# Wheeled coding robot kit

**Who it is for**
- Schools and coding clubs, which order class sets from our catalogue. Pupils of 10 and over build the robot, program it and take it apart again.
- They need one robot for the usual exercises: drive, turn, avoid, follow a line, push.

**What it must do**
- Drive at 0.5 m/s or more on the level, climb a 1 in 10 ramp and turn on the spot.
- Measure the distance to a wall from 5 cm to 3 m, ahead and up to 80° to either side, and change from one side to the other within 0.5 s.
- Follow a black line 20 mm wide on a white floor.
- Push a light object up to 90 mm wide and keep it in front through a turn.

**Limits**
- At most 210 mm long, 160 mm wide and 160 mm high, with everything fitted.
- At most 600 g with cells.

**Power and connections**
- AA cells, 6 V nominal. Two hours of driving on a set.
- The cell cover opens only with a tool, and its screws stay on the robot.
- Programmed through a USB Mini-B lead. Pupils' own sensors connect by 2.54 mm jumper wires. Both are reachable on the closed robot.

**Robustness**
- Bears a hand laid on its body, 10 N.
- Bears a 10 N knock on any part that stands out.
- A wheel held fast does no damage.
- The controller doesn't reset when the motors start on half-used cells.

**Building and use**
- Hand tools only; pupils don't solder or glue.
- Indoors, on smooth floors and tabletops.
- Pupils can see the electronics at work. It looks like a small racing machine from a workshop.

**Volume**
- 1,500 kits a year.

# The design

## What the brief asks in newtons

I take a robot of about 0.5 kg, so 5 N.

- Ramp: 5 N × 0.1 + 5 N × 0.05 rolling drag = 0.75 N.
- Hand on top: 10 N, so up to 15 N on the wheels.
- Knock: 10 N, twice the robot's weight, on whatever stands out.

## Turning on the spot, and looking sideways

| Choice | Taken | Alternative | Why it loses |
|---|---|---|---|
| Drive | two driven wheels, ball caster | steered front axle | with 75 mm of wheelbase and 35° of lock it turns about a point 75 / tan 35° = 107 mm from its centre line |
| | | four driven wheels | two more gearmotors add 61 g and 2.4 A at stall, and the tyres scrub in every turn |
| Ranging | one ranger on a servo | three fixed rangers | three 15° cones see 45° of the 160° |
| Body | folded tray | flat plates on pillars | motors, claws, window and ports each need a bracket |
| | | moulded shell | a large mould for 1,500 a year, recut for each moved hole |
| Cells | two holders of two | one holder of four | the motor nuts need the gap in the middle |

The axle lies 100 mm behind the nose and the ball 25 mm. The cells are centred 20.6 mm ahead of the axle, which keeps the ball loaded.

A hand may also press outside the wheels and the ball. The robot's 5 N act about 32 mm ahead of the axle. On the deck's rear edge 10 N × 28 mm = 280 N mm would beat their 5 N × 32 mm = 160 N mm, and at a front corner 10 N × 42 mm = 420 N mm would beat 5 N × 28 mm = 140 N mm. So a skid stands under each deck pillar: a nylon spacer, 8 mm long in front and 10 mm behind, on a screw whose domed head ends 4.2 mm above the floor in front and 3.8 mm behind. The foot of the ramp takes 24 mm × 0.1 = 2.4 mm of that.

The robot leans 7° at the front or 11° at the rear and then rests on a skid. At a front corner that leaves 10 N × 15 mm = 150 N mm against 5 N × 40 mm = 200 N mm, at a rear corner 10 N × 19 mm = 190 N mm against 5 N × 59 mm = 295 N mm. Pressed in the middle of the nose, below the head, it dips 13° on to its claws instead. A 10 N knock on a skid's end puts 10 × 11.7 / 1.3 = 90 MPa in its screw, low for steel.

The spoiler covers the deck's rear edge and reaches further back. With the robot leaning on its rear skids, a hand on the spoiler's trailing edge has 10 N × 37 mm = 370 N mm against 5 N × 48 mm = 240 N mm, and the robot goes over backward. The spoiler must sit 20 mm further forward, which leaves 10 N × 17 mm = 170 N mm.

## Fitting four cells between two motors

The gearmotors lie inside the side walls and point forward. Each is 18.8 mm deep, which leaves 61.4 mm between them. A two-cell holder, laid crosswise, is 58 mm long and fits. The motor nuts reach 2.3 mm past its end, so the holders are set 8 mm apart and the nuts pass between them. The main board has notches at the same place.

The holders are soldered under the main board and open downward through a bay in the floor. This saves a battery lead. A hatch closes the bay. With its four screws eased it slides forward 5 mm and comes off over their heads.

Plain screws could be turned right out and lost. Between the clinch nuts and the gearboxes there are 2.75 mm, too little for a 4 mm lock nut as a stop. So the screws go in before the gearmotors, and the last millimetre of thread on their inner ends, which stand 1.5 mm clear of the clinch nuts, is crushed. It can't enter the nut again, and 0.5 mm, one turn, is left for easing.

## Wheels

- **Torque needed on the ramp:** 0.75 N × 0.0325 m / 2 = 0.012 N m a wheel. A 48:1 gearmotor gives 0.026 N m lastingly and 0.078 N m at stall.
- **Speed:** 200 rpm × π × 65 mm = 0.68 m/s without load. Rolling drag takes about 5%.
- **Shaft:** all 15 N on one wheel, at 11.5 mm from where the flats begin, gives 173 N mm. Over 10 mm³ that is 17 MPa, low for acetal.
- **Hub:** pressed on the flats. Six small ribs take up the play, so no screw is fitted.

## Head

A 9 g servo turns the mast directly on its spline. To reach 600°/s in 0.05 s, a 16 g head 58.5 mm wide needs about 0.001 N m; the servo gives 0.05 N m lastingly. The eyes stand 81 mm above the floor and look over the claws, whose tops are at 52.5 mm. The ranger's four wires rise in a loop, which is the slack for the pan, and drop through a slot in the deck. The loop sets the robot's height.

The spline is the weak section. A 10 N knock at the eyes acts 27 mm above the foot: 270 N mm / 8.0 mm³ = 34 MPa in the servo's shaft. The foot stands 0.2 mm above the servo's round top and lands on it if the head tilts.

## Line, claws and trim

Two reflective sensors sit 42 mm apart on a board under the nose, 37.4 mm between their bodies. They straddle a 20 mm line with 8.7 mm to spare on each side.

The claws are fixed. Their inner faces are 102 mm apart and they reach 37 mm past the nose. A 10 N sideways push at the tip gives 10 × 73 = 730 N mm at the screws, and over 28.8 mm³ that is 25 MPa, doubled at the holes' edges 51 MPa; acrylic bears about 70 MPa. Pushed down at a rear corner, the spoiler has 10 × 40 = 400 N mm over 43 mm³ at its post, 9 MPa or 19 MPa at the hole. One nylon post then bears 10 × 25 / 14.9 = 17 MPa of about 40 MPa. The spanner outline and the spoiler are styling. The deck is frosted and the window clear, so the boards show through.

## Pieces and processes

| Piece | Material | Process | What it asks of the shape |
|---|---|---|---|
| Tray | aluminium 5052-H32, 1.5 mm | laser, brake, anodise | 1.5 mm inside bends, reliefs, open corners |
| Hatch | the same | laser, anodise | flat |
| Servo plate | 5052-H32, 2.5 mm | laser, drill, tap | depth for M2 threads |
| Deck, window, claws | acrylic, 3 mm | laser | flat |
| Spoiler | acrylic, 3 mm | laser, hot bend | 24 mm inside radius |
| Hubs | white ABS | injection moulding | 1° draft, parting on the rim's ridge |
| Tyres | natural rubber | compression moulding | can be stripped off a core |
| Head | black ABS | injection moulding | 1° draft, one slide for the spline |
| Face plate | ABS sheet, 2 mm | laser | flat |
| Two boards | FR4, 1.6 mm | etched and placed | notches in the main board for nuts and servo |

Only the hubs, tyres and head need moulds; their sockets, beads and hollows can't be cut from sheet. Bought: gearmotors, servo, ranger, caster, cell holders, connectors, switch, pillars, spacers and screws.

## Power and leads

Motors and servo run from the cells. With all three drives starting on half-used cells, the supply falls to about 5 V − 1.2 Ω × 1.7 A = 3 V. A step-up converter that works from 2 V therefore feeds the controller's 5 V regulator. Each motor is limited to 1.3 A and has a resettable fuse that holds 0.5 A; the servo's fuse holds 0.25 A.

Every lead ends in a keyed plug, except the ranger's plain 2.54 mm plug at the head. The motor leads are tied to the front board pillars. USB socket and switch face through the rear wall. A ten-way socket for jumper wires comes up into a slot in the deck.

## Building it and opening it again

1. Window, claws and gearmotors go on the tray while their nuts can be reached.
2. Line board and caster go under the nose; then the pillars, with a skid under each of the deck's four.
3. The main board goes straight down with its holders, and the leads are plugged in.
4. Servo, plate and spoiler posts are fixed to the deck. The servo is plugged in with the deck beside the tray, then the deck is screwed down.
5. Mast, ranger, face plate and spoiler follow, then wheels, cells and hatch.

The clinch nuts, the hatch screws with their crushed ends and all soldering are done before packing. The hatch slides on over the screws, which are then tightened. To reach the boards, take off the spoiler, which covers the rear deck screws, unplug the ranger at the head and undo the four deck screws.

## Check against the brief

| Target | Verdict |
|---|---|
| 210 × 160 × 160 mm | met: 183 × 140 × 137 mm, with the wire loop |
| 600 g | met by estimate, about 0.5 kg; to be weighed |
| 0.5 m/s, ramp, turn on the spot | met by calculation at 6 V, with 0.65 m/s; **speed missed** on half-used cells: 5 V − 1.2 Ω × 0.5 A = 4.4 V leaves 0.46 m/s after drag, so faster gearmotors must be chosen |
| 5 cm to 3 m | to be tested; rangers of this kind are rated 2 cm to 4 m |
| 80° each way within 0.5 s | met: 90°, and 160° takes 0.27 s without load |
| 20 mm line | to be tested; the sensors stand 7.5 mm above the floor |
| Object of 90 mm | 102 mm between claws; holding it in a turn to be tested |
| Two hours | to be tested; 1.5 Ah / 0.5 A = 3 h |
| AA cells, 6 V | met: four in series |
| Cell cover | met: it opens with a hexagon key, and the crushed ends of its screws keep them in the floor; a screw forced against its nut to be tested |
| USB, jumper wires | met: the USB port is 12 × 9.5 mm, and the ten-way socket ends 0.4 mm below the deck's top |
| Hand on top | strength met: 10 N × 105.5 mm / 4 = 264 N mm between the deck's pillars, 6 MPa over a 30 mm strip, of about 70 MPa; stability met by calculation on the deck: the robot leans on to its skids and stops there; **stability missed** on the spoiler's trailing edge, where it goes over backward; 10 N to be tried at every corner of the deck and the spoiler |
| 10 N knock | claws sideways and spoiler downward met by calculation, other directions and the wheels to be tested; **head missed** at its edges and its plug |
| Held wheel, no reset | to be tested |
| Hand tools | met; the force to press on a wheel, about 75 N, to be tested with pupils; taking apart not shown: the cable ties must be cut, so the kit needs spares, and the grip of hubs refitted on crushed ribs is to be tested, with a screw added if they loosen |
| Looks, visible electronics | boards and servo show through frosted and clear parts; how well, to be tested |
| 1,500 a year | processes suit it; not costed |

At the head's top edge the lever grows from 27 to 39 mm and the ABS socket is overloaded. At an ear, 10 N × 29 mm = 0.29 N m turns the servo against its 0.15 N m. The mast must turn in a bearing on the deck, sized for 10 N at the plug, and be driven through a coupling that slips well below 0.15 N m. Room for both has to be worked out, and after a slip the head must be set straight. A knock on the plug, 10 N × 14 mm = 140 N mm, bends its four pins, so the head must also rise round it as a guard. The guard has to come with the bearing: alone it would pass the knock on to the servo's shaft, 10 N × 50 mm / 8.0 mm³ = 63 MPa.

Trade-offs I accept:

- The motors have no encoders, so distances and turns are timed.
- The caster's cage is 2 mm above the floor, which rules out carpet and door sills.
- The trim is located by its screws alone and can sit slightly askew.

The faster gearmotors, the bearing, the coupling, the guard and the spoiler's move forward are not in the model that follows, and each holds up release.

design.py (build123d, millimetres) builds the pieces and their assembly, and ends with product, the parts list, where each made piece names the folder of its shop programs. Its other words: bodies: what moves as one, the first standing still; joins: how the copies of a body hold; joints: a tree, each at 0 in the pose drawn; holds_by: the pair that keeps a setting, or hand, or load; flexible: thin and springy; stops: copies that meet at the end of a range; rolls: how it runs on the floor; cables: drawn only; order: each copy with the way it comes from, and how far; show: about six seconds of the product at work; along: threaded on before the wire is fixed; in_place: wound, tied or threaded where it sits; carries: the load of its use; yearly: how many are made in a year; spec: the ratings, loads, sizes and flows of such a product; drives: what moves each axis. Part 1 of 2:

FILE: design.py
"""Two-wheel coding robot: a folded tray, two gearmotors, a ball caster and a sonar head on a micro servo."""

import math

from build123d import *


# The nose's outer face is y = 0 and looks toward -y; the robot's left side is +x.
sides = (1, -1)
m3_hole, m3_close, m2_hole, m2_close, lead_in = 3.4, 3.2, 2.4, 2.2, 0.4
draft = 1

# Tray
sheet, bend_r = 1.5, 1.5
tray_w, tray_l, tray_h, ride = 102, 130, 33, 15.5
slant, slit, wall_corner_r = 15, 2.4, 2
relief_w, relief_deep, corner_relief_r = 1.5, 1, 2
bend_out = bend_r + sheet
floor_z = ride + sheet
opening_w, opening_h, opening_r = 36, 15, 2
hook_slot = (4, 6)
shaft_hole, pip_hole = 10, 4.5  # hidden by the wheels

# Frosted trim
acrylic = 3
window_w, window_h, window_r, window_z, window_pitch = 52, 24, 5, 33, (42, 14)
claw_y, claw_z, claw_pitch = 36, 31.5, 14.5
claw_pad, claw_pad_back, claw_pad_r, claw_neck = (28, 26), 12.5, 3.5, 15
claw_reach, claw_r, claw_brow_r, claw_tip = 55.5, 21, 36, (74.5, 15)
jaw_x, jaw_r, jaw_gap, jaw_lip = 58, 9.5, 15.5, 68.5
spoiler_w, spoiler_front, spoiler_flat, spoiler_corner_r = 104, 7, 13, 6
spoiler_bend_r, spoiler_angle, spoiler_lip, spoiler_tip_r = 24, 25, 8, 1.5

# Deck, on four pillars
pillar_af, deck_pillar_h, post_d, post_h = 5.5, 28, 5.5, 25
deck_play, deck_front_y, deck_rear_y, pillar_x, post_x = 0.4, 15.5, 121, 35.5, 21
deck_z = floor_z + deck_pillar_h
deck_top = deck_z + acrylic
deck_pillars = [(s * pillar_x, y) for y in (deck_front_y, deck_rear_y) for s in sides]
posts = [(s * post_x, deck_rear_y) for s in sides]
hangers = [(s * post_x, deck_front_y) for s in sides]
lead_slot = (11, 4.5)  # behind the mast
skid_d, front_skid, rear_skid = 6, 8, 10  # under the deck pillars; they catch the robot when a hand tips it

# Wheels
tyre_d, tyre_w, wheel_x, axle_y = 65, 15, 62.5, 100
axle_z = tyre_d / 2
tread, tyre_side, tyre_crown, tyre_shoulder, tyre_stretch = 2.9, 2.3, 1, 2.5, 1.2
groove_z, groove_w, groove_deep, blocks, block_gap = 2.2, 0.8, 0.7, 44, 1.2
rim_d, rim_wall, ridge_h = 53, 1.6, 1
web, dish, cap_d, cap_h = 2, 2.5, 13, 1.2
spokes, small_hole, small_hole_r, large_hole, large_hole_r = 5, 4.5, 11, 8, 17.5
boss_d, boss_end, boss_core, gusset = 8.8, 11, 3.2, 1.2  # inner side of the hub
bore_play, crush, crush_r, crush_pitch, crush_ramp = 0.1, 0.2, 0.2, 2.4, 3  # socket and its crush ribs

# TT gearmotor, 48:1
box_w, box_h, box_nose, box_l, cradle_l = 18.8, 22.5, 11.2, 37, 11
bolt_x, bolt_pitch, pip_x, hook_x = 20.6, 17.5, 11, 29
shaft_d, shaft_flats, shaft_l = 5.4, 3.6, 9
can_d, can_flats, can_l, end_cap_l, tag_pitch, tag_l = 20, 15, 20, 5, 9, 2.2
can_x = box_l - box_nose
motor_x = tray_w / 2 - sheet
bolts = [(axle_y - bolt_x, axle_z + s * bolt_pitch / 2) for s in sides]

# Ball caster
ball_d, ball_play, caster_y = 12, 0.05, 25
cage_w, cage_r, cage_gap, cage_slot, cage_slot_h = 15, 2, 2, 5, 8.5
flange_l, flange_t, caster_pitch = 35, 2, 26  # under the nose
caster_screws = [(s * caster_pitch / 2, caster_y) for s in sides]

# 9 g servo
pan_y, pan_angle, pan_range = 13.5, 23, 90
servo_w, servo_l, servo_below, servo_above, dome_d, dome_top = 12.2, 23, 17.5, 6, 11.8, 11
ear_l, ear_t, ear_pitch = 32.4, 2, 28
spline_d, spline_root, spline_teeth, spline_top, foot_gap = 4.8, 4.4, 21, 14.5, 0.2
spline_grip = spline_top - dome_top - foot_gap
servo_mid = (servo_l - servo_w) / 2
servo_screws = [(0, pan_y + servo_mid + s * ear_pitch / 2) for s in sides]
plate_t, plate_arm, plate_pad = 2.5, 9, (18, 34)
servo_z = deck_z - plate_t

# Head: X across, Y up from the mast's foot, Z forward from the pan axis
head_w, head_h, head_r, head_d, head_y, head_wall, face_t = 47.5, 23.6, 4, 10, 27, 1.6, 2
lug_span, lug_h, lug_r, lug_pitch = 58.5, 12, 2.5, 52.5
mast_w, foot_h = 10.5, 4.9
eye_d, eye_play, eye_l, eye_pitch, mesh_d, pin_window = 16, 0.5, 12, 21.5, 12.4, (15, 8.5)
sonar_w, sonar_h, sonar_t = 40, 18, 1.2
pin_pitch, pin_w, pin_z, sonar_plug_l = 2.54, 0.64, -0.7, 14
lug_pilot, rib_t, rib_x, foot_core, foot_core_pitch = 2.3, 1, 14, 1.6, (6.4, 6)  # inside the head
seam_z = head_d / 2 - face_t
mast_z = servo_z + dome_top + foot_gap  # under a knock the foot lands on the servo's round top

# Two holders for two AA cells each hang under the main board and open downward, over a hatch in the floor
holder_l, holder_w, holder_h, holder_floor, holder_end, holder_holes = 58, 32, 15.5, 1.2, 1.5, 30
cell_d, cell_l, cell_pitch, stud_h, eyelet_d = 14.3, 50.3, 15.2, 1, 3
strip_t, strip_w, holder_pin_w, holder_pin_l, holder_drill = 0.4, 5, 0.8, 3.6, 1.1
cell_room, cell_depth = holder_l / 2 - holder_end, holder_floor + cell_d / 2
pack_y, holder_pitch = axle_y - bolt_x, 40  # the motors' nuts pass between the holders
bay, hatch, hatch_pitch, clinch_hole = (60, 74), (82, 76), (71, 48), 4.2
keyhole_d, keyhole_slide = 6.4, 5
holders = [pack_y + s * holder_pitch / 2 for s in (-1, 1)]
hatch_screws = [(s * hatch_pitch[0] / 2, pack_y + t * hatch_pitch[1] / 2) for t in sides for s in sides]
holder_screws = [(s * holder_holes / 2, y) for y in holders for s in sides]
holder_pins = [(cell_room + strip_t / 2, y + s * cell_pitch / 2) for y in holders for s in sides]  # plus, then minus, of each holder

# Main board
pcb, board_pillar_h, board_r = 1.6, 15, 1.5
board_w, board_rear, wing_w, wing_front, wing_rear, servo_notch = 58.5, 127.5, 84, 26, 43, (16, 6)
nut_notch = (4.5, holder_pitch - holder_w)
board_z = floor_z + board_pillar_h
board_top = board_z + pcb
board_pillars = [(s * x, y) for x, y in ((36.5, 33), (board_w / 2 - 4, deck_rear_y)) for s in sides]

# Floor sensor board, flat under the nose with its parts downward
line_front, line_nose, line_w = 1.5, 62, 83
line_rear, line_tail = 22, (40, 34)
line_board_z = ride - pcb
line_sensors = [(s * post_x, deck_front_y) for s in sides]
line_sensor, line_sensor_gap = (4.6, 6), 7.5
joint_window, socket_window = (6, 7.4), (11.5, 6.4)  # in the floor, over the sensors' solder joints and round the socket

# Motor leads and the ties that hold them to the front board pillars
lead_d, tie_w, tie_t, tie_z = 1.2, 2.5, 1, 24
pillar_corner = pillar_af / math.sqrt(3)

# Sockets, by the middle of their pin rows. JST PH: pitch, width over the outer pins, thickness, depth, mouth to pins
ph_side, ph_top = (2, 3.9, 4.8, 7.6, 6.25), (2, 3.9, 4.8, 6, 0)
socket_wall, plug_in, plug_out, plug_grip = 0.6, 4.8, 2, 0.04
front_row, second_row = wing_front + ph_side[4], 40.5
motor_sockets = [(s * 27, front_row) for s in sides]
servo_socket, line_socket, sonar_socket, line_board_socket = (15, front_row), (-15, front_row), (-13, second_row), (-10.5, 11)
expansion_socket, expansion_ways, expansion_h = (14.5, second_row), 10, 14
usb_x, usb, usb_port = -8.5, (7.7, 9.2, 4), (12, 9.5)

# Power switch, whose legs leave the face opposite the knob and bend down into the board
switch_x, switch, knob, switch_throw, knob_slit = 15.5, (12.7, 6.6, 6.4), 3, 4, 4
switch_pitch, switch_leg, switch_reach, switch_tail, switch_drill = 4.7, (1.2, 0.6), 2.5, 3.4, 1.6
switch_y = board_rear - switch[1] - switch_reach
knob_off = switch_x + switch_throw / 2

on_floor = (Align.CENTER, Align.CENTER, Align.MIN)
hanging = (Align.CENTER, Align.CENTER, Align.MAX)


# ---------------------------------------------------------------- sheet metal

def tray_corners(inset=0.0):
    """The tray's plan, anticlockwise from the right end of the nose, so far inside its outer faces."""
    x, cut = tray_w / 2 - inset, inset * math.tan(math.radians(22.5))
    nose = tray_w / 2 - slant - cut
    return [(-nose, inset), (nose, inset), (x, slant + cut), (x, tray_l - inset), (-x, tray_l - inset), (-x, slant + cut)]


def tray_walls():
    """Each wall's name, outer plane (x along its foot, y up), and where it starts and ends along the foot."""
    corners, square, wide = tray_corners(), bend_out + relief_w, slit + 1
    set_backs = {"nose": (slit, slit), "left cheek": (slit, wide), "left": (wide, square), "rear": (square, square), "right": (square, wide), "right cheek": (wide, slit)}
    walls = []
    for (name, (start, end)), a, b in zip(set_backs.items(), corners, corners[1:] + corners[:1]):
        foot = Vector(b) - Vector(a)
        walls.append((name, Plane(a, foot, (foot.Y, -foot.X, 0)), start, foot.length - end))
    return walls


def wall_sketch(name, plane, start, end):
    """The flat part of one wall, above its bend."""
    def at(x, y, z):
        spot = plane.to_local_coords(Vector(x, y, z - ride))
        return spot.X, spot.Y

    with BuildSketch() as wall:
        with Locations((start, bend_out)):
            Rectangle(end - start, tray_h - bend_out, align=Align.MIN)
        fillet(wall.vertices().group_by(Axis.Y)[-1], wall_corner_r)
        if name == "nose":
            with Locations(at(0, 0, window_z)):
                RectangleRounded(opening_w, opening_h, opening_r, mode=Mode.SUBTRACT)
                with GridLocations(*window_pitch, 2, 2):
                    Circle(m3_close / 2, mode=Mode.SUBTRACT)
        if name in ("left", "right"):
            with Locations(*[at(0, claw_y, claw_z + s * claw_pitch / 2) for s in sides], *[at(0, y, z) for y, z in bolts]):
                Circle(m3_close / 2, mode=Mode.SUBTRACT)
            with Locations(at(0, axle_y, axle_z)):
                Circle(shaft_hole / 2, mode=Mode.SUBTRACT)
            with Locations(at(0, axle_y - pip_x, axle_z)):
                Circle(pip_hole / 2, mode=Mode.SUBTRACT)
            with Locations(at(0, axle_y - hook_x, axle_z)):
                RectangleRounded(*hook_slot, 0.8, mode=Mode.SUBTRACT)
        if name == "rear":  # ports for the USB plug and the switch's knob
            with Locations(at(usb_x, 0, board_top + usb[2] / 2)):
                RectangleRounded(*usb_port, 1.5, mode=Mode.SUBTRACT)
            with Locations(at(switch_x, 0, board_top + switch[2] / 2)):
                RectangleRounded(knob + switch_throw + 2, knob + 2, 1, mode=Mode.SUBTRACT)
            slit_foot = at(knob_off, 0, board_top + switch[2] / 2)
            with Locations(slit_foot):  # the knob comes down this slit with the main board
                Rectangle(knob_slit, tray_h, align=(Align.CENTER, Align.MIN), mode=Mode.SUBTRACT)
            fillet(wall.vertices().group_by(Axis.Y)[-1].filter_by(lambda v: abs(v.X - slit_foot[0]) < knob_slit), 0.8)
    return wall.sketch


def floor_sketch():
    """The tray's floor, inside its bends."""
    with BuildSketch() as floor:
        Polygon(*tray_corners(bend_out), align=None)
        for name, plane, start, end in tray_walls():
            heading = math.degrees(math.atan2(plane.x_dir.Y, plane.x_dir.X))
            for along in (start - relief_w / 2, end + relief_w / 2):
                with Locations(Location(plane.from_local_coords((along, 0, -bend_out)), heading)):
                    SlotCenterToCenter(2 * relief_deep, relief_w, rotation=90, mode=Mode.SUBTRACT)
        with Locations(tray_corners(bend_out)[2], tray_corners(bend_out)[5]):  # one relief serves cheek and side
            Circle(corner_relief_r, mode=Mode.SUBTRACT)
        with Locations(*deck_pillars, *board_pillars, *caster_screws):
            Circle(m3_hole / 2, mode=Mode.SUBTRACT)
        with Locations(*hatch_screws):
            Circle(clinch_hole / 2, mode=Mode.SUBTRACT)
        with Locations(*line_sensors):
            RectangleRounded(*joint_window, 1, mode=Mode.SUBTRACT)
        with Locations(line_board_socket):
            RectangleRounded(*socket_window, 1, mode=Mode.SUBTRACT)
        with Locations((0, pack_y)):
            RectangleRounded(*bay, 2, mode=Mode.SUBTRACT)
    return floor.sketch


def make_tray():
    floor, walls = floor_sketch(), [(wall, wall_sketch(*wall)) for wall in tray_walls()]
    with BuildPart() as tray:
        extrude(floor, sheet, dir=(0, 0, 1))
        for (name, plane, start, end), sketch in walls:
            with BuildSketch(Plane(plane.from_local_coords((start, bend_out, -bend_out)), -plane.z_dir, plane.x_dir)):
                Circle(bend_out)
                Circle(bend_r, mode=Mode.SUBTRACT)
                Rectangle(bend_out, bend_out, align=Align.MAX, mode=Mode.INTERSECT)
            extrude(amount=end - start, dir=plane.x_dir)
            extrude(plane * sketch, sheet, dir=-plane.z_dir)
    return tray.part


def make_hatch():
    """Closes the bay under the cells. With its screws eased it slides forward and comes off; they stay in the floor."""
    with BuildPart() as plate:
        with BuildSketch():
            with Locations((0, pack_y)):
                RectangleRounded(*hatch, 4)
            with Locations(*hatch_screws):
                SlotCenterPoint((0, keyhole_slide / 2), (0, 0), m3_hole, mode=Mode.SUBTRACT)
                with Locations((0, keyhole_slide)):
                    Circle(keyhole_d / 2, mode=Mode.SUBTRACT)
        extrude(amount=sheet)
    return plate.part


def make_servo_plate(threads=True):
    """Lies against the deck. The servo comes up into it from below, as far as its ears, so that its lead passes no opening."""
    with BuildPart() as plate:
        with BuildSketch() as outline:
            with Locations((0, pan_y + servo_mid)):
                Rectangle(*plate_pad)
            with Locations((0, deck_front_y)):
                Rectangle(2 * post_x + plate_arm + 1, plate_arm)
            fillet(outline.vertices(), 2.5)
            with Locations((0, pan_y + servo_mid)):
                RectangleRounded(servo_w + 0.4, servo_l + 0.4, 0.5, mode=Mode.SUBTRACT)
            with Locations(*hangers):
                Circle(m3_hole / 2, mode=Mode.SUBTRACT)
            if threads:
                with Locations(*servo_screws):
                    Circle(1, mode=Mode.SUBTRACT)  # M2
        extrude(amount=plate_t)
    return plate.part


# ---------------------------------------------------------------- frosted acrylic

def make_deck():
    with BuildPart() as deck:
        with BuildSketch() as outline:
            Polygon(*tray_corners(sheet + deck_play), align=None)
            fillet(outline.vertices(), 2)
            with Locations(*deck_pillars, *posts, *hangers):
                Circle(m3_hole / 2, mode=Mode.SUBTRACT)
            with Locations((0, pan_y + servo_mid)):
                RectangleRounded(servo_w + 1, servo_l + 1, 1, mode=Mode.SUBTRACT)
            with Locations(expansion_socket):
                RectangleRounded(expansion_ways * pin_pitch + 1.6, 4, 1, mode=Mode.SUBTRACT)
            with Locations(sonar_socket):
                RectangleRounded(*lead_slot, 1.5, mode=Mode.SUBTRACT)
        extrude(amount=acrylic)
    return deck.part


def make_window():
    with BuildPart() as window:
        with BuildSketch():
            RectangleRounded(window_w, window_h, window_r)
            with GridLocations(*window_pitch, 2, 2):
                Circle(m3_hole / 2, mode=Mode.SUBTRACT)
        extrude(amount=acrylic)
    return window.part


def make_claw():
    """An open spanner along X, from the middle of its two screws."""
    with BuildPart() as claw:
        with BuildSketch() as outline:
            with BuildLine():
                CenterArc((claw_reach, 0), claw_r, 90, 90)
                RadiusArc((claw_reach, claw_r), claw_tip, claw_brow_r)
                Polyline(claw_tip, (jaw_lip, jaw_gap / 2), (jaw_x, jaw_gap / 2), (jaw_x, 0), (claw_reach - claw_r, 0))
            make_face()
            mirror(outline.sketch, Plane.XZ)
            with Locations((jaw_x, 0)):
                Circle(jaw_r, mode=Mode.SUBTRACT)
            Rectangle(claw_reach - claw_r + 5, claw_neck, align=(Align.MIN, Align.CENTER))
            with Locations((-claw_pad_back, 0)):
                RectangleRounded(*claw_pad, claw_pad_r, align=(Align.MIN, Align.CENTER))
            fillet(outline.vertices().filter_by(lambda v: v.X > jaw_x + 1), 2.5)
            fillet(outline.vertices().filter_by(lambda v: v.X < jaw_x - jaw_r and abs(abs(v.Y) - claw_neck / 2) < 0.01), acrylic / 2)
            with GridLocations(0, claw_pitch, 1, 2):
                Circle(m3_hole / 2, mode=Mode.SUBTRACT)
        extrude(amount=acrylic)
    return claw.part


def spoiler_sketch(depth):
    """The spoiler's plan, so far back from the line of its posts."""
    with BuildSketch() as plan:
        with Locations((0, -spoiler_front)):
            Rectangle(spoiler_w, spoiler_front + depth, align=(Align.CENTER, Align.MIN))
        fillet(plan.vertices().group_by(Axis.Y)[0], spoiler_corner_r)
        with GridLocations(2 * post_x, 0, 2, 1):
            Circle(m3_hole / 2, mode=Mode.SUBTRACT)
    return plan.sketch


def make_spoiler():
    """Flat on its posts; the trailing edge is swept up."""
    bend_y = spoiler_flat - spoiler_front
    plan = spoiler_sketch(bend_y)
    with BuildPart() as spoiler:
        extrude(plan, acrylic)
        revolve(spoiler.faces().sort_by(Axis.Y)[-1], Axis((0, bend_y, acrylic + spoiler_bend_r), (1, 0, 0)), spoiler_angle)
        extrude(spoiler.faces().sort_by(Axis.Y)[-1], spoiler_lip)
        fillet(spoiler.faces().sort_by(Axis.Y)[-1].edges().sort_by(SortBy.LENGTH)[:2], spoiler_tip_r)
    return spoiler.part


# ---------------------------------------------------------------- mouldings

def lean(depth):
    return depth * math.tan(math.radians(draft))


def make_hub():
    """Z is the axle, outward, from the middle of the rim."""
    rim, half, ridge, top = rim_d / 2, tyre_w / 2, tyre_w / 2 - tyre_side, tyre_w / 2 - dish
    inner, under = rim - rim_wall, top - web
    socket = boss_end - (wheel_x - motor_x - shaft_l)
    with BuildPart(mode=Mode.PRIVATE) as rib:  # it rises out of the socket's wall in a ramp
        Cone(0, crush_r, crush_ramp, align=on_floor)
        with Locations((0, 0, crush_ramp)):
            Cylinder(crush_r, socket - 3 * lead_in - crush_ramp, align=on_floor)
    with BuildPart() as hub:
        with BuildSketch(Plane.XZ) as section:
            Polygon((0, top + cap_h), (cap_d / 2 - 0.5, top + cap_h), (cap_d / 2, top), (inner - 0.8, top), (inner, half), (rim, half),
                    (rim, ridge), (rim + ridge_h - lean(ridge), ridge - 0.3), (rim + ridge_h, 0), (rim + ridge_h - lean(ridge), 0.3 - ridge), (rim, -ridge),
                    (rim, -half), (inner + lean(under + half), -half), (inner, under),
                    (boss_d / 2 + lean(under + boss_end), under), (boss_d / 2, -boss_end),
                    (boss_core / 2 + lean(top + boss_end), -boss_end), (boss_core / 2, top - 0.6), (0, top - 0.6), align=None)
            fillet(section.vertices().filter_by(lambda v: abs(v.Z - under) < 0.01 or abs(v.Y - under) < 0.01), 0.8)
        revolve(axis=Axis.Z)
        with BuildSketch(Plane.XY.offset(under)):
            with PolarLocations((boss_d / 2 + small_hole_r) / 2, spokes, 180 / spokes):
                Rectangle(small_hole_r - boss_d / 2 + 1, gusset)
        extrude(amount=-3 * gusset, taper=draft)
        with BuildSketch():
            with PolarLocations(small_hole_r, spokes):
                Circle(small_hole / 2)
            with PolarLocations(large_hole_r, spokes, 180 / spokes):
                Circle(large_hole / 2)
        extrude(amount=half, mode=Mode.SUBTRACT)
        with BuildSketch(Plane.XY.offset(-boss_end)):  # takes the TT gearmotor's 5.4 shaft with 3.6 flats
            Circle((shaft_d + bore_play) / 2)
            Rectangle(2 * shaft_d, shaft_flats + bore_play, mode=Mode.INTERSECT)
        extrude(amount=socket, mode=Mode.SUBTRACT)
        chamfer(hub.faces().sort_by(Axis.Z)[0].inner_wires()[0].edges(), lead_in)
        with Locations((0, 0, 3 * lead_in - boss_end)):  # six ribs, which the shaft crushes
            with GridLocations(crush_pitch, shaft_flats - crush + 2 * crush_r, 2, 2):
                add(rib.part)
            with GridLocations(shaft_d - crush + 2 * crush_r, 0, 2, 1):
                add(rib.part)
    return hub.part


def make_tyre():
    """A hollow, crowned tread on two beads, which are stretched over the rim either side of its ridge."""
    outer, bead, half = tyre_d / 2, (rim_d - tyre_stretch) / 2, tyre_w / 2
    with BuildPart(mode=Mode.PRIVATE) as gap:
        with BuildSketch(Plane.XZ):
            Polygon((outer - groove_deep - 0.1, groove_z), (outer + 1, groove_z), (outer + 1, half), (outer - tyre_crown - 1.5, half), align=None)
        extrude(amount=block_gap / 2, both=True)
    with BuildPart() as tyre:
        with BuildSketch(Plane.XZ) as section:
            with BuildLine():
                Polyline((outer - tyre_crown, half), (bead, half), (bead, -half), (outer - tyre_crown, -half))
                ThreePointArc((outer - tyre_crown, -half), (outer, 0), (outer - tyre_crown, half))
            make_face()
            fillet(section.vertices().group_by(Axis.X)[-1], tyre_shoulder)
            with Locations((bead, 0)):
                RectangleRounded(2 * (outer - tread - bead), 2 * (half - tyre_side), 1.5, mode=Mode.SUBTRACT)
            with Locations((outer, groove_z), (outer, -groove_z)):
                Rectangle(2 * groove_deep, groove_w, mode=Mode.SUBTRACT)
        revolve(axis=Axis.Z)
        with PolarLocations(0, blocks):
            add(gap.part, mode=Mode.SUBTRACT)
        with PolarLocations(0, blocks, 180 / blocks):
            add(gap.part, rotation=(180, 0, 0), mode=Mode.SUBTRACT)
    return tyre.part


def spline_points():
    """The 21-tooth, 4.8 mm spline of a 9 g servo."""
    return [Vector((spline_root if k % 2 else spline_d) / 2, 0).rotate(Axis.Z, 180 * k / spline_teeth) for k in range(2 * spline_teeth)]


def head_sketch(inset, foot):
    """The head's outline with the mast below it, so far inside the outer face and from that height up."""
    with BuildSketch() as outline:
        with Locations((0, head_y)):
            RectangleRounded(head_w - 2 * inset, head_h - 2 * inset, head_r - inset)
        with Locations((0, foot)):
            Rectangle(mast_w - 2 * inset, head_y - foot, align=(Align.CENTER, Align.MIN))
    return outline.sketch


def make_head():
    """Mast and back of the head in one, open to the front."""
    seam, deep = Plane.XY.offset(seam_z), head_d - face_t
    outside, room, board_back = seam * head_sketch(0, 0), seam * head_sketch(head_wall, foot_h), seam_z - sonar_t
    with BuildPart() as head:
        extrude(outside, -deep, taper=draft)
        with BuildSketch(seam):
            with Locations((0, head_y)):
                RectangleRounded(lug_span, lug_h, lug_r)
        extrude(amount=-face_t)
        with BuildSketch(seam):  # screw bosses behind the lugs
            with Locations((0, head_y)):
                SlotOverall(lug_span - 0.2, lug_span - lug_pitch)
        extrude(amount=0.5 - deep, taper=draft)
        extrude(room, head_wall - deep, taper=draft, mode=Mode.SUBTRACT)
        fillet(head.faces().filter_by(Plane.XY).sort_by_distance((0, head_y, head_wall - head_d / 2))[0].edges(), 0.5)
        with BuildSketch(seam):
            Rectangle(mast_w, foot_h, align=(Align.CENTER, Align.MIN))
        extrude(amount=face_t)
        with BuildSketch(Plane.XY.offset(board_back)):  # ledges behind the sonar board
            with Locations((0, head_y)), GridLocations(2 * rib_x, sonar_h, 2, 2):
                Rectangle(rib_t, head_h - sonar_h - head_wall)
        extrude(amount=-(board_back + head_d / 2 - head_wall / 2), taper=-draft / 2)
        with BuildSketch(seam):  # notch for the plug
            with Locations((0, head_y + head_h / 2)):
                Rectangle(4 * pin_pitch + 0.8, 3 * head_wall)
        extrude(amount=pin_z - 2 - seam_z, taper=draft, mode=Mode.SUBTRACT)
        with Locations((0, head_y, seam_z)), GridLocations(lug_pitch, 0, 2, 1):
            Cylinder(lug_pilot / 2, deep, align=hanging, mode=Mode.SUBTRACT)
            Cone(lug_pilot / 2, lug_pilot / 2 + lead_in, lead_in, align=hanging, mode=Mode.SUBTRACT)
        with BuildSketch(Plane.XZ):  # socket for the servo's spline, and cores in the foot's corners
            Polygon(*spline_points(), align=None)
            with GridLocations(*foot_core_pitch, 2, 2):
                Circle(foot_core / 2)
        extrude(amount=-spline_grip, mode=Mode.SUBTRACT)
        with Locations(Rot(-90, 0, 0)):
            Cone(spline_d / 2 + 0.1, spline_root / 2 - 0.1, lead_in, align=on_floor, mode=Mode.SUBTRACT)
            Cylinder(m2_hole / 2, foot_h + 1, align=on_floor, mode=Mode.SUBTRACT)
    return head.part


def make_face_plate():
    """A flat plate that closes head and mast; the window between the eyes clears the sonar's solder joints."""
    with BuildPart() as face:
        with BuildSketch(Plane.XY.offset(seam_z)):
            add(head_sketch(0, foot_h + 0.1))
            with Locations((0, head_y)):
                RectangleRounded(lug_span, lug_h, lug_r)
                with GridLocations(lug_pitch, 0, 2, 1):
                    Circle(m3_close / 2, mode=Mode.SUBTRACT)
                with GridLocations(eye_pitch, 0, 2, 1):
                    Circle((eye_d + eye_play) / 2, mode=Mode.SUBTRACT)
            with Locations((0, head_y + sonar_h / 2 + 0.5)):
                RectangleRounded(*pin_window, 1, align=(Align.CENTER, Align.MAX), mode=Mode.SUBTRACT)
        extrude(amount=face_t)
    return face.part


# ---------------------------------------------------------------- circuit boards

def make_main_board():
    with BuildPart() as board:
        with BuildSketch() as outline:
            with Locations((0, wing_front)):
                Rectangle(wing_w, wing_rear - wing_front, align=(Align.CENTER, Align.MIN))
                Rectangle(board_w, board_rear - wing_front, align=(Align.CENTER, Align.MIN))
                Rectangle(*servo_notch, align=(Align.CENTER, Align.MIN), mode=Mode.SUBTRACT)
            with Locations((0, pack_y)), GridLocations(board_w - nut_notch[0], 0, 2, 1):
                Rectangle(*nut_notch, mode=Mode.SUBTRACT)
            fillet(outline.vertices(), board_r)
            with Locations(*board_pillars):
                Circle(m3_close / 2, mode=Mode.SUBTRACT)
            with Locations((switch_x, switch_y)), GridLocations(switch_pitch, 0, 3, 1):
                Circle(switch_drill / 2, mode=Mode.SUBTRACT)
            with Locations(*holder_screws):
                Circle(m2_close / 2, mode=Mode.SUBTRACT)
            with Locations(*holder_pins):
                Circle(holder_drill / 2, mode=Mode.SUBTRACT)
        extrude(amount=pcb)
    return board.part


def make_line_board():
    """Its corners are cut off like the nose. The face z = 0, which has no tracks, lies against the floor."""
    cheek = line_front + (line_w - line_nose) / 2
    with BuildPart() as board:
        with BuildSketch() as outline:
            Polygon((-line_nose / 2, line_front), (line_nose / 2, line_front), (line_w / 2, cheek), (line_w / 2, line_rear),
                    (-line_w / 2, line_rear), (-line_w / 2, cheek), align=None)
            with Locations((0, line_rear)):
                Rectangle(line_tail[0], line_tail[1] - line_rear, align=(Align.CENTER, Align.MIN))
            fillet(outline.vertices(), board_r)
            with Locations(*caster_screws, *deck_pillars[:2]):
                Circle(m3_close / 2, mode=Mode.SUBTRACT)
        extrude(amount=pcb)
    return board.part


# ---------------------------------------------------------------- bought units

def make_gearbox():
    """TT gearmotor: Z along the output shaft from the mounting face, X toward the motor."""
    mid = -box_w / 2
    with BuildPart() as box:
        with BuildSketch() as outline:
            with Locations((-box_nose, 0)):
                Rectangle(box_l, box_h, align=(Align.MIN, Align.CENTER))
            fillet(outline.vertices().group_by(Axis.X)[0], 5)
            with Locations((bolt_x, 0)), GridLocations(0, bolt_pitch, 1, 2):
                Circle(1.55, mode=Mode.SUBTRACT)
        extrude(amount=-box_w)
        with BuildSketch(Plane.YZ.offset(can_x)):
            with Locations((0, mid)):
                Circle(box_h / 2)
                Rectangle(box_h, can_flats + 2, mode=Mode.INTERSECT)
                Circle(can_d / 2, mode=Mode.SUBTRACT)
                with GridLocations(0, can_flats + 1, 1, 2):
                    Rectangle(13.5, 1)
        extrude(amount=cradle_l)
        with Locations((-box_nose, 0, mid)):
            Box(10, 5, 2.5)
        with Locations((-box_nose - 2.6, 0, mid)):
            Cylinder(1.3, 3, mode=Mode.SUBTRACT)
        with Locations((hook_x, 0, mid + can_flats / 2 + 1)):
            Box(2, 3, 2, align=on_floor)
        with Locations((hook_x, 0, mid - can_flats / 2 - 1)):
            Box(2, 3, 1.4, align=hanging)
        with Locations((pip_x, 0, 0)):
            Cylinder(2, 1.8, align=on_floor)
        Cylinder(3.6, 0.8, align=on_floor)
        Cylinder(shaft_d / 2 + 0.05, 2 * (box_w - 1.5), mode=Mode.SUBTRACT)
        with Locations((0, 0, -1.5)):
            Cylinder(9.6, 3.2, align=hanging, mode=Mode.SUBTRACT)
    return box.part


def make_output_shaft():
    with BuildPart() as shaft:
        with Locations((0, 0, shaft_l)):
            Cylinder(shaft_d / 2, shaft_l + box_w - 1.6, align=hanging)
        chamfer(shaft.edges().sort_by(Axis.Z)[-1], 0.3)
        with Locations((0, 0, shaft_l)), GridLocations(0, shaft_flats + 2, 1, 2):
            Box(shaft_d, 2, shaft_l - 1.5, align=hanging, mode=Mode.SUBTRACT)
        with Locations((0, 0, -1.6)):
            Cylinder(9.3, 3, align=hanging)  # the last gear
    return shaft.part


def can_sketch(x):
    with BuildSketch(Plane.YZ.offset(x)) as section:
        with Locations((0, -box_w / 2)):
            Circle(can_d / 2)
            Rectangle(can_d, can_flats, mode=Mode.INTERSECT)
    return section.sketch


def make_motor():
    section = can_sketch(can_x)
    with BuildPart() as can:
        extrude(section, can_l)
    return can.part


def make_end_cap():
    end, section = can_x + can_l + end_cap_l, can_sketch(can_x + can_l)
    with BuildPart() as cap:
        extrude(section, end_cap_l)
        with BuildSketch(Plane.YZ.offset(end)):
            with Locations((0, -box_w / 2)):
                Circle(4.5)
        extrude(amount=2)
        with Locations((end - end_cap_l / 2, 0, -(box_w + can_flats) / 2)), GridLocations(0, tag_pitch, 1, 2):  # solder tags, in shrink sleeves
            Box(0.5, 2, tag_l, align=hanging)
    return cap.part


def make_strap():
    """The clear band that hooks on the gearbox and keeps the motor in its cradle."""
    length, inside, thick = can_x + can_l + end_cap_l + 2 - (hook_x - 2.5), can_flats + 2, 0.6
    with BuildPart() as strap:
        with Locations((hook_x - 2.5, 0, -box_w / 2)):
            Box(length + thick, 6, inside + 2 * thick, align=(Align.MIN, Align.CENTER, Align.CENTER))
            Box(length, 6, inside, align=(Align.MIN, Align.CENTER, Align.CENTER), mode=Mode.SUBTRACT)
        with Locations((hook_x, 0, -box_w / 2)):
            Box(2, 3.2, box_w, mode=Mode.SUBTRACT)
    return strap.part


def make_cage():
    """The caster's flange and its four fingers round the ball, from the ball's centre."""
    top, tip = line_board_z - ball_d / 2, cage_gap - ball_d / 2
    with BuildPart() as cage:
        with BuildSketch(Plane.XY.offset(top)):
            RectangleRounded(flange_l, cage_w + 2, 3)
            with GridLocations(caster_pitch, 0, 2, 1):
                Circle(m3_hole / 2, mode=Mode.SUBTRACT)
        extrude(amount=-flange_t)
        with BuildSketch(Plane.XY.offset(tip)):
            RectangleRounded(cage_w, cage_w, cage_r)
        extrude(amount=top - flange_t - tip, taper=-draft)
        fillet(cage.faces().filter_by(Plane.XY).sort_by(Axis.Z)[1].inner_wires().sort_by(SortBy.LENGTH)[-1].edges(), 0.6)
        Sphere(ball_d / 2 + ball_play, mode=Mode.SUBTRACT)
        for plane in (Plane.XZ, Plane.YZ):
            with BuildSketch(plane):
                with Locations((0, tip)):
                    Trapezoid(cage_slot, cage_slot_h, 90 - draft, align=(Align.CENTER, Align.MIN))
            extrude(amount=cage_w, both=True, mode=Mode.SUBTRACT)
    return cage.part


def make_servo():
    """From the output's axis at the upper face of the ears."""
    with BuildPart() as servo:
        with BuildSketch(Plane.XY.offset(-servo_below)):
            with Locations((0, servo_mid)):
                RectangleRounded(servo_w, servo_l, 0.8)
        extrude(amount=servo_below + servo_above)
        with BuildSketch():
            with Locations((0, servo_mid)):
                RectangleRounded(servo_w, ear_l, 0.8)
                with GridLocations(0, ear_pitch, 1, 2):
                    Circle(1.1, mode=Mode.SUBTRACT)
        extrude(amount=-ear_t)
        with BuildSketch():
            Circle(dome_d / 2)
            with Locations((0, dome_d / 2)):
                Circle(2.7)
        extrude(amount=dome_top)
        fillet(servo.faces().sort_by(Axis.Z)[-1].edges(), 0.4)
        with Locations((0, 0, dome_top)):
            Cylinder(spline_d / 2 + 0.05, 7, align=hanging, mode=Mode.SUBTRACT)
        with Locations((0, 0, dome_top - 1.4)):
            Cylinder(4.9, 2.2, align=hanging, mode=Mode.SUBTRACT)
    return servo.part


def make_servo_output():
    with BuildPart() as output:
        with Locations((0, 0, dome_top + foot_gap)):
            Cylinder(spline_d / 2, 7.1, align=hanging)
        with Locations((0, 0, dome_top - 1.5)):
            Cylinder(4.7, 2, align=hanging)  # the last gear
        with BuildSketch(Plane.XY.offset(dome_top + foot_gap)):
            Polygon(*spline_points(), align=None)
        extrude(amount=spline_grip)
        with Locations((0, 0, spline_top)):
            Cylinder(1, 5, align=hanging, mode=Mode.SUBTRACT)
    return output.part


def make_sonar_board():
    """In the head's frame, with its chips and its angled header behind."""
    back, top = seam_z - sonar_t, head_y + sonar_h / 2
    with BuildPart() as board:
        with Locations((0, head_y, seam_z)):
            Box(sonar_w, sonar_h, sonar_t, align=hanging)
        with Locations((0, head_y - 1, back)), GridLocations(13, 0, 3, 1):
            Box(8.7, 4, 1.5, align=hanging)
        with Locations((0, top - pin_pitch / 2, back)):
            Box(4 * pin_pitch, pin_pitch, back - pin_z + pin_pitch / 2, align=hanging)
        with Locations((0, top + 3, pin_z)), GridLocations(pin_pitch, 0, 4, 1):
            Box(pin_w, 6, pin_w)
        with Locations((0, top - pin_pitch / 2, seam_z)), GridLocations(pin_pitch, 0, 4, 1):
            Cone(0.9, 0.3, 1.2, align=on_floor)
    return board.part


def make_sonar_can():
    with BuildPart() as can:
        Cylinder(eye_d / 2, eye_l, align=on_floor)
        fillet(can.edges().sort_by(Axis.Z)[-1], 0.6)
        with Locations((0, 0, eye_l)):
            Cylinder(mesh_d / 2, 1.5, align=hanging, mode=Mode.SUBTRACT)
    return can.part


def make_sonar_mesh():
    with BuildPart() as mesh:
        with Locations((0, 0, eye_l - 1.5)):
            Cylinder(mesh_d / 2, 0.5, align=on_floor)
            Cone(4, 3.4, 1, align=on_floor)
    return mesh.part


def make_sonar_plug():
    with BuildPart() as plug:
        with Locations((0, head_y + (sonar_h + sonar_plug_l) / 2, pin_z)):
            Box(4 * pin_pitch, sonar_plug_l, pin_pitch)
            with Locations((0, 3.25 - sonar_plug_l / 2, 0)), GridLocations(pin_pitch, 0, 4, 1):
                Box(pin_w - plug_grip, 6.5, pin_w - plug_grip, mode=Mode.SUBTRACT)
            with Locations((0, -1, pin_pitch / 2)), GridLocations(pin_pitch, 0, 4, 1):  # windows of the contacts' catches
                Box(1.4, 2.5, 0.5, align=hanging, mode=Mode.SUBTRACT)
    return plug.part


def pin_sketch(x):
    """A contact's eye, with the pin that goes out through the holder's back."""
    with BuildSketch(Plane.YZ.offset(x)) as pin:
        with Locations((0, cell_depth)):
            Circle(strip_w / 2)
            Rectangle(holder_pin_w, cell_depth + holder_pin_l, align=(Align.CENTER, Align.MAX))
            Circle(eyelet_d / 2, mode=Mode.SUBTRACT)
    return pin.sketch


def link_sketch():
    with BuildSketch(Plane.YZ.offset(-cell_room)) as link:
        with Locations((0, cell_depth)):
            SlotCenterToCenter(cell_pitch, strip_w)
            with GridLocations(cell_pitch, 0, 2, 1):
                Circle(eyelet_d / 2, mode=Mode.SUBTRACT)
    return link.sketch


def make_holder():
    """From its back, which lies against the board; both pins are at the +X end."""
    pins, link = [Pos(0, s * cell_pitch / 2) * pin_sketch(cell_room) for s in sides], link_sketch()
    with BuildPart() as holder:
        Box(holder_l, holder_w, holder_h, align=on_floor)
        with BuildSketch(Plane.YZ):  # the side walls close in over the cells and hold them
            with Locations((0, cell_depth)):
                SlotCenterToCenter(cell_pitch, cell_d)
                Rectangle(cell_pitch + cell_d - 0.8, holder_h, align=(Align.CENTER, Align.MIN))
        extrude(amount=cell_room, both=True, mode=Mode.SUBTRACT)
        with Locations((0, 0, holder_h)):  # finger notches
            Box(20, holder_w, 8, align=hanging, mode=Mode.SUBTRACT)
        with BuildSketch(Plane.YZ):
            with Locations((0, cell_depth)), GridLocations(cell_pitch, 0, 2, 1):
                Circle(eyelet_d / 2 - 0.02)
        extrude(amount=holder_l / 2, both=True, mode=Mode.SUBTRACT)
        for pin in pins:
            extrude(pin, strip_t, dir=(1, 0, 0), mode=Mode.SUBTRACT)
        extrude(link, strip_t, dir=(-1, 0, 0), mode=Mode.SUBTRACT)
        with GridLocations(holder_holes, 0, 2, 1):
            Cylinder(m2_hole / 2, holder_floor, align=on_floor, mode=Mode.SUBTRACT)
    return holder.part


def make_holder_spring():
    """The conical spring, 8 long when free, as the cell squeezes it; with its eyelet."""
    with BuildPart() as spring:
        Cone(4.5, 2.5, 2 * cell_room - cell_l - stud_h, align=on_floor)
        Cylinder(eyelet_d / 2, holder_end, align=hanging)
    return spring.part


def make_holder_stud():
    with BuildPart() as stud:
        Cylinder(3, stud_h, align=on_floor)
        Cylinder(eyelet_d / 2, holder_end, align=hanging)
    return stud.part


def make_holder_pin():
    outline = pin_sketch(0)
    with BuildPart() as pin:
        extrude(outline, strip_t, dir=(1, 0, 0))
    return pin.part


def make_holder_link():
    """Puts a holder's two cells in series."""
    outline = link_sketch()
    with BuildPart() as link:
        extrude(outline, strip_t, dir=(-1, 0, 0))
    return link.part


def make_cell():
    with BuildPart() as cell:
        Cylinder(cell_d / 2, cell_l - 1.2, align=on_floor)
        chamfer(cell.edges().filter_by(GeomType.CIRCLE), 0.4)
        Cylinder(2.55, cell_l, align=on_floor)
    return cell.part


def make_line_sensor():
    """Emitter and receiver side by side, on a short spacer."""
    with BuildPart() as sensor:
        Box(*line_sensor, line_board_z - line_sensor_gap, align=hanging)
        chamfer(sensor.edges().filter_by(Axis.Z), 0.6)
        with Locations((0, 0, line_sensor_gap - line_board_z)), GridLocations(0, 2.8, 1, 2):
            Cylinder(1.1, 0.6, align=on_floor, mode=Mode.SUBTRACT)
    return sensor.part


def plug_sketch(ways, kind, grip=0.0):
    """A JST plug's section with its key."""
    pitch, over, thick = kind[:3]
    with BuildSketch() as section:
        Rectangle((ways - 1) * pitch + over - 2 * socket_wall + grip, thick - 2 * socket_wall + grip)
        Rectangle(1.2, thick / 2, align=(Align.CENTER, Align.MIN))
    return section.sketch


def make_socket(ways, kind):
    """The mouth is at z = 0 and looks up."""
    pitch, over, thick, deep = kind[:4]
    room = plug_sketch(ways, kind)
    with BuildPart() as socket:
        Box((ways - 1) * pitch + over, thick, deep, align=hanging)
        extrude(room, -plug_in, mode=Mode.SUBTRACT)
    return socket.part


def make_plug(ways, kind):
    pitch, over, thick = kind[:3]
    section = plug_sketch(ways, kind, plug_grip)
    with BuildPart() as plug:
        extrude(section, -plug_in)
        Box((ways - 1) * pitch + over, thick - 0.4, plug_out, align=on_floor)
    return plug.part


def make_expansion_socket():
    with BuildPart() as socket:
        Box(expansion_ways * pin_pitch, pin_pitch, expansion_h, align=on_floor)
        with Locations((0, 0, expansion_h)), GridLocations(pin_pitch, 0, expansion_ways, 1):
            Box(1, 1, 6, align=hanging, mode=Mode.SUBTRACT)
    return socket.part


def make_usb_socket():
    """USB Mini-B receptacle, 6.9 x 3.1 inside; the mouth is at y = 0."""
    with BuildPart() as socket:
        Box(*usb, align=(Align.CENTER, Align.MAX, Align.MIN))
        with Locations((0, 0, usb[2] / 2)):
            Box(6.9, 13, 3.1, mode=Mode.SUBTRACT)
            with Locations((0, -4, 0.4)):
                Box(5, 6, 1)
    return socket.part


def make_switch():
    with BuildPart() as case:
        Box(*switch, align=(Align.CENTER, Align.MAX, Align.MIN))
        with Locations((0, 0, switch[2] / 2)):
            Box(knob + switch_throw, 2, knob + 0.1, mode=Mode.SUBTRACT)
            with Locations((0, -2.5, 0)):
                Box(knob + 2.2 + switch_throw, 3, knob + 1.1, mode=Mode.SUBTRACT)
        with Locations((0, switch_y - board_rear, (switch[2] + switch_leg[1]) / 2)), GridLocations(switch_pitch, 0, 3, 1):
            Box(switch_leg[0], switch_reach, switch_leg[1], align=(Align.CENTER, Align.MIN, Align.MAX))
            Box(*switch_leg, switch[2] / 2 + switch_tail, align=hanging)
    return case.part


def make_switch_knob():
    with BuildPart() as slider:
        with Locations((0, 2, switch[2] / 2)):
            Box(knob, 7, knob)
            with Locations((0, -4.5, 0)):
                Box(knob + 2, 2.9, knob + 1)
    return slider.part


# ---------------------------------------------------------------- standard parts

def make_screw(d, length):
    """Pan head with a cross recess, ISO 7045."""
    head_d, head_h = {2: (4, 1.6), 2.9: (5.5, 2.4)}[d]
    with BuildPart() as screw:
        Cylinder(head_d / 2, head_h, align=on_floor)
        fillet(screw.edges().sort_by(Axis.Z)[-1], 0.55 * head_h)
        Cylinder(d / 2, length, align=hanging)
        for plane in (Plane.XZ, Plane.YZ):
            with BuildSketch(plane):
                Polygon((-0.5 * d, head_h), (0, 0.3 * head_h), (0.5 * d, head_h), align=None)
            extrude(amount=0.1 * d, both=True, mode=Mode.SUBTRACT)
    return screw.part


def make_button_screw(length):
    """M3 button head with a hexagon socket, ISO 7380."""
    with BuildPart() as screw:
        with BuildSketch(Plane.XZ):
            with BuildLine():
                Polyline((1.3, 1.65), (0, 1.65), (0, -length), (1.2, -length), (1.5, 0.3 - length), (1.5, 0), (2.85, 0), (2.85, 0.3))
                RadiusArc((1.3, 1.65), (2.85, 0.3), 3)
            make_face()
        revolve(axis=Axis.Z)
        with BuildSketch(Plane.XY.offset(1.65)):
            RegularPolygon(1, 6, major_radius=False)
        extrude(amount=-1.1, mode=Mode.SUBTRACT)
    return screw.part


def make_hexagon(across, d, length):
    """A nut, or a pillar that is tapped right through."""
    with BuildPart() as nut:
        with BuildSketch():
            RegularPolygon(across / 2, 6, major_radius=False)
            Circle(d / 2, mode=Mode.SUBTRACT)
        extrude(amount=length)
    return nut.part


def make_lock_nut():
    """M3 with a nylon insert, ISO 10511."""
    with BuildPart() as nut:
        with BuildSketch():
            RegularPolygon(5.5 / 2, 6, major_radius=False)
        extrude(amount=2.4)
        with Locations((0, 0, 2.4)):
            Cone(2.6, 2.2, 1.6, align=on_floor)
        Cylinder(1.5, 4, align=on_floor, mode=Mode.SUBTRACT)
    return nut.part


def make_tie():
    """Drawn tight round a pillar and the two leads that run up its -X edge."""
    leads, flat = -pillar_corner - 2 * lead_d, pillar_af / 2
    with BuildPart() as tie:
        with BuildSketch() as loop:
            inside = Polygon((pillar_corner, 0), (pillar_corner / 2, flat), (-pillar_corner / 2, flat), (leads, lead_d / 2), (leads, -lead_d / 2),
                             (-pillar_corner / 2, -flat), (pillar_corner / 2, -flat), align=None)
            offset(loop.sketch, tie_t)
            add(inside, mode=Mode.SUBTRACT)
        extrude(amount=tie_w / 2, both=True)
        with Locations((0, -flat, 0)):
            Box(4.5, 3.5, 4.5, align=(Align.CENTER, Align.MAX, Align.CENTER))
    return tie.part


def make_clinch_nut():
    with BuildPart() as nut:
        Cylinder(3.15, 1.5, align=on_floor)
        Cylinder(clinch_hole / 2, 0.9, align=hanging)
        Cylinder(1.5, 4, mode=Mode.SUBTRACT)
    return nut.part


def make_post():
    with BuildPart() as post:
        Cylinder(post_d / 2, post_h, align=on_floor)
        Cylinder(1.5, post_h, align=on_floor, mode=Mode.SUBTRACT)
    return post.part


def make_skid(length):
    """A plain spacer; the head of its screw is what touches the floor."""
    with BuildPart() as skid:
        Cylinder(skid_d / 2, length, align=on_floor)
        Cylinder(m3_close / 2, length, align=on_floor, mode=Mode.SUBTRACT)
    return skid.part


def make_ball():
    with BuildPart() as ball:
        Sphere(ball_d / 2)
    return ball.part


# ---------------------------------------------------------------- places

up, down, ahead, astern = (0, 0, 1), (0, 0, -1), (0, -1, 0), (0, 1, 0)


def facing(origin, z_dir, x_dir=None):
    return Plane(origin=origin, x_dir=x_dir or ((0, -1, 0) if z_dir[0] else (1, 0, 0)), z_dir=z_dir).location


def standing(spots, z, way=up):
    return [facing((x, y, z), way) for x, y in spots]


def mouth(spot, kind, way, z=board_top):
    """Where a socket's mouth lies: it looks along the board that way, or up."""
    if way == up:
        return facing((*spot, z + kind[3]), up)
    return facing(Vector(*spot, z + kind[2] / 2) + Vector(way) * kind[4], way, (-way[1], way[0], 0))

at_motors = [facing((s * motor_x, axle_y, axle_z), (s, 0, 0)) for s in sides]
at_wheels = [facing((s * wheel_x, axle_y, axle_z), (s, 0, 0), astern) for s in sides]
at_pan = Location((0, pan_y, mast_z), pan_angle)
at_head = at_pan * Rot(90, 0, 0)
at_eyes = [at_head * Pos(s * eye_pitch / 2, head_y, seam_z) for s in sides]
at_ball = Pos(0, caster_y, ball_d / 2)
window_screws = [(s * window_pitch[0] / 2, window_z + t * window_pitch[1] / 2) for t in sides for s in sides]
claw_screws = [(s, claw_z + t * claw_pitch / 2) for s in sides for t in sides]
at_holders = standing([(0, y) for y in holders], board_z, down)
at_line_board = facing((0, 0, ride), down, (-1, 0, 0))
cell_rows = [(s, y + s * cell_pitch / 2, board_z - cell_depth) for y in holders for s in sides]
motor_mouths = [mouth(spot, ph_side, ahead) for spot in motor_sockets]
servo_mouth, line_mouth = mouth(servo_socket, ph_side, ahead), mouth(line_socket, ph_side, ahead)
top_mouths = [mouth(sonar_socket, ph_top, up), mouth(line_board_socket, ph_top, up, ride)]

if __name__ == "__main__":
    claw, hub, tyre = make_claw(), make_hub(), make_tyre()
    gearbox, output_shaft, motor, end_cap, strap = make_gearbox(), make_output_shaft(), make_motor(), make_end_cap(), make_strap()
    m2x4, m2x5, m2x6, st29 = (make_screw(*size) for size in ((2, 4), (2, 5), (2, 6), (2.9, 9.5)))
    m3x6, m3x8, m3x10, m3x12, m3x25 = (make_button_screw(length) for length in (6, 8, 10, 12, 25))
    m2_nut, m3_nut, clinch_nut = make_hexagon(4, 2, 1.6), make_lock_nut(), make_clinch_nut()
    deck_pillar, board_pillar, post = make_hexagon(pillar_af, 3, deck_pillar_h), make_hexagon(pillar_af, 3, board_pillar_h), make_post()
    holder, spring, stud, cell = make_holder(), make_holder_spring(), make_holder_stud(), make_cell()
    holder_pin, holder_link = make_holder_pin(), make_holder_link()
    short_skid, long_skid = make_skid(front_skid), make_skid(rear_skid)
    sonar_can, sonar_mesh, sensor, tie = make_sonar_can(), make_sonar_mesh(), make_line_sensor(), make_tie()
    socket_2, plug_2, socket_4, plug_4 = make_socket(2, ph_side), make_plug(2, ph_side), make_socket(4, ph_top), make_plug(4, ph_top)
    assembly = Compound(children=[
        Pos(0, 0, ride) * make_tray(),  # Tray-1
        Pos(0, 0, deck_z) * make_deck(),  # Deck-1
        facing((0, 0, window_z), ahead) * make_window(),  # Window-1
        *[facing((s * tray_w / 2, claw_y, claw_z), (s, 0, 0)) * claw for s in sides],  # Claw
        Pos(0, deck_rear_y, deck_top + post_h) * make_spoiler(),  # Spoiler-1
        *[place * hub for place in at_wheels],  # Hub
        *[place * tyre for place in at_wheels],  # Tyre
        *[place * gearbox for place in at_motors],  # Gearbox
        *[place * output_shaft for place in at_motors],  # Output shaft
        *[place * motor for place in at_motors],  # Motor
        *[place * end_cap for place in at_motors],  # Motor end cap
        *[place * strap for place in at_motors],  # Motor strap
        at_ball * make_cage(),  # Caster cage-1
        at_ball * make_ball(),  # Ball-1
        Pos(0, 0, servo_z) * make_servo_plate(),  # Servo plate-1
        Pos(0, pan_y, servo_z) * make_servo(),  # Servo-1
        Location((0, pan_y, servo_z), pan_angle) * make_servo_output(),  # Servo output-1
        at_head * make_head(),  # Head-1
        at_head * make_face_plate(),  # Face plate-1
        at_head * make_sonar_board(),  # Sonar-1
        *[place * sonar_can for place in at_eyes],  # Sonar can
        *[place * sonar_mesh for place in at_eyes],  # Sonar mesh
        at_head * make_sonar_plug(),  # Sonar plug-1
        Pos(0, 0, ride - sheet) * make_hatch(),  # Hatch-1
        *[place * holder for place in at_holders],  # Cell holder
        *[facing((-s * cell_room, y, z), (s, 0, 0), (0, s, 0)) * spring for s, y, z in cell_rows],  # Holder spring
        *[facing((s * cell_room, y, z), (-s, 0, 0), (0, -s, 0)) * stud for s, y, z in cell_rows],  # Holder stud
        *[place * Pos(cell_room, -s * cell_pitch / 2) * holder_pin for place in at_holders for s in sides],  # Holder pin
        *[place * holder_link for place in at_holders],  # Holder link
        *[facing((s * (cell_room - stud_h - cell_l), y, z), (s, 0, 0)) * cell for s, y, z in cell_rows],  # Cell
        Pos(0, 0, board_z) * make_main_board(),  # Main board-1
        at_line_board * make_line_board(),  # Line board-1
        *[place * sensor for place in standing(line_sensors, line_board_z)],  # Line sensor
        *[place * socket_2 for place in motor_mouths],  # Motor socket
        *[place * plug_2 for place in motor_mouths],  # Motor plug
        servo_mouth * make_socket(3, ph_side),  # Servo socket-1
        servo_mouth * make_plug(3, ph_side),  # Servo plug-1
        line_mouth * make_socket(4, ph_side),  # Line socket-1
        *[place * socket_4 for place in top_mouths],  # Sensor socket
        *[place * plug_4 for place in (*top_mouths, line_mouth)],  # Sensor plug
        Pos(*expansion_socket, board_top) * make_expansion_socket(),  # Expansion socket-1
        Pos(usb_x, board_rear, board_top) * make_usb_socket(),  # USB socket-1
        Pos(switch_x, board_rear, board_top) * make_switch(),  # Power switch-1
        Pos(knob_off, board_rear, board_top) * make_switch_knob(),  # Switch knob-1
        *[place * deck_pillar for place in standing(deck_pillars, floor_z)],  # Deck pillar
        *[place * board_pillar for place in standing(board_pillars, floor_z)],  # Board pillar
        *[facing((x, y, tie_z), (0, 0, s), (s, 0, 0)) * tie for s, (x, y) in zip(sides, board_pillars)],  # Cable tie
        *[place * post for place in standing(posts, deck_top)],  # Spoiler post
        *[place * short_skid for place in standing(deck_pillars[:2], line_board_z, down)],  # Front skid
        *[place * long_skid for place in standing(deck_pillars[2:], ride, down)],  # Rear skid
        *[place * clinch_nut for place in standing(hatch_screws, floor_z)],  # Clinch nut
        *[facing((x, -acrylic, z), ahead) * m3x10 for x, z in window_screws],  # Window screw
        *[facing((x, sheet, z), astern) * m3_nut for x, z in window_screws],  # Window nut
        *[facing((s * (tray_w / 2 + acrylic), claw_y, z), (s, 0, 0)) * m3x10 for s, z in claw_screws],  # Claw screw
        *[facing((s * motor_x, claw_y, z), (-s, 0, 0)) * m3_nut for s, z in claw_screws],  # Claw nut
        *[facing((s * tray_w / 2, y, z), (s, 0, 0)) * m3x25 for s in sides for y, z in bolts],  # Motor screw
        *[facing((s * (motor_x - box_w), y, z), (-s, 0, 0)) * m3_nut for s in sides for y, z in bolts],  # Motor nut
        *[place * m3x12 for place in standing(caster_screws, line_board_z - flange_t, down)],  # Caster screw
        *[place * m3_nut for place in standing(caster_screws, floor_z)],  # Caster nut
        *[place * m3x25 for place in standing(deck_pillars[:2], line_board_z - front_skid, down) + standing(deck_pillars[2:], ride - rear_skid, down)],  # Skid screw
        *[place * m3x8 for place in standing(board_pillars, ride, down)],  # Pillar screw
        *[place * m3x8 for place in standing(board_pillars, board_top)],  # Board screw
        *[place * m3x10 for place in standing(deck_pillars, deck_top)],  # Deck screw
        *[place * m3x10 for place in standing(posts, deck_z, down)],  # Post screw
        *[place * m3x10 for place in standing(posts, deck_top + post_h + acrylic)],  # Spoiler screw
        *[place * m3x12 for place in standing(hangers, deck_top)],  # Hanger screw
        *[place * m3_nut for place in standing(hangers, servo_z, down)],  # Hanger nut
        *[place * m2x4 for place in standing(servo_screws, servo_z - ear_t, down)],  # Servo screw
        at_pan * Pos(0, 0, foot_h) * m2x6,  # Spline screw-1
        *[at_head * Pos(s * lug_pitch / 2, head_y, head_d / 2) * st29 for s in sides],  # Face screw
        *[place * m2x5 for place in standing(holder_screws, board_z - holder_floor, down)],  # Holder screw
        *[place * m2_nut for place in standing(holder_screws, board_top)],  # Holder nut
        *[place * m3x6 for place in standing(hatch_screws, ride - sheet, down)],  # Hatch screw
    ])


def copies(piece, last=1, first=1):
    return [f"{piece}-{k}" for k in range(first, last + 1)]


def tapped(d, pitch, start, end):
    return {"male": False, "d": d, "pitch": pitch, "from": list(start), "to": list(end)}


def pillar(length, shape="hexagon"):
    return {"bought": f"nylon {shape} pillar M3 x {length}, tapped through", "material": "PA6", "finish": "black plastic", "threads": [tapped(3, 0.5, (0, 0, 0), (0, 0, length))]}


def black(standard):
    return {"bought": standard, "finish": "blackened steel"}


def connector(name, grams):
    return {"bought": name, "material": "PA6", "finish": "#f0ecdc plastic", "grams": grams}


def wire(colour, *points, d=lead_d):
    """One wire through (body, point, direction), or (point, direction) on the chassis."""
    return {"d": d, "finish": f"{colour} plastic", "through": [[p[0] if len(p) == 3 else "chassis", list(p[-2]), list(p[-1])] for p in points]}


def way_out(place, ways, k):
    """Where wire k leaves the plug in that socket."""
    return (place * Pos((k - (ways - 1) / 2) * ph_side[0], 0, plug_out)).position


def sonar_wire(k, colour, crest_x, crest_z, back_x):
    """From the plug on the head in a tall loop, the slack for the pan, and down through the deck."""
    start = (at_head * Pos((k - 1.5) * pin_pitch, head_y + sonar_h / 2 + sonar_plug_l, pin_z)).position
    end = way_out(top_mouths[0], 4, k)
    return wire(colour, ("head", start, up), ("head", start + Vector(1, 3.5, 17), (0.1, 0.35, 1)), ((crest_x, 28, crest_z), (0.1, 1, 0)), ((back_x, 42, crest_z - 14), (-0.15, 0.2, -1)),
                (((back_x + end.X) / 2, 46.5, 90), (-0.25, 0, -1)), (end + Vector(0, 0, 8), down), (end, down))


def motor_wire(side, k, colour):
    """From a tag down in a slack loop, up through the tie, forward under the board's wing and back into the plug."""
    s, (tie_x, tie_y) = sides[side], board_pillars[side]
    tag = Vector(s * (motor_x - (box_w + can_flats) / 2 - 1.4), axle_y - can_x - can_l - end_cap_l / 2 - 0.25, axle_z + sides[k] * tag_pitch / 2)
    lane, drop = tie_x - s * (pillar_corner + lead_d) + (k - 0.5) * lead_d, 44.4
    end = way_out(motor_mouths[side], 2, k)
    return wire(colour, (tag, (-s * 0.2, -1, 0)), ((tag.X - s * 0.4, tag.Y - 2.8, tag.Z), ahead), ((lane - s * 0.6, drop, tag.Z - 4.3), down), ((lane, (drop + tie_y) / 2, 18), ahead),
                ((lane, tie_y, tie_z - 0.5), up), ((lane, tie_y, tie_z + 0.5), up), ((lane - s * 1.4, tie_y - 4, 28.5), (-s * 0.55, -1, 0)),
                ((end.X + s * 0.6, end.Y - 0.3, 27.2), (-s * 0.35, -1, 0)), ((end.X, end.Y - 4.6, 31.6), up), (end, astern))
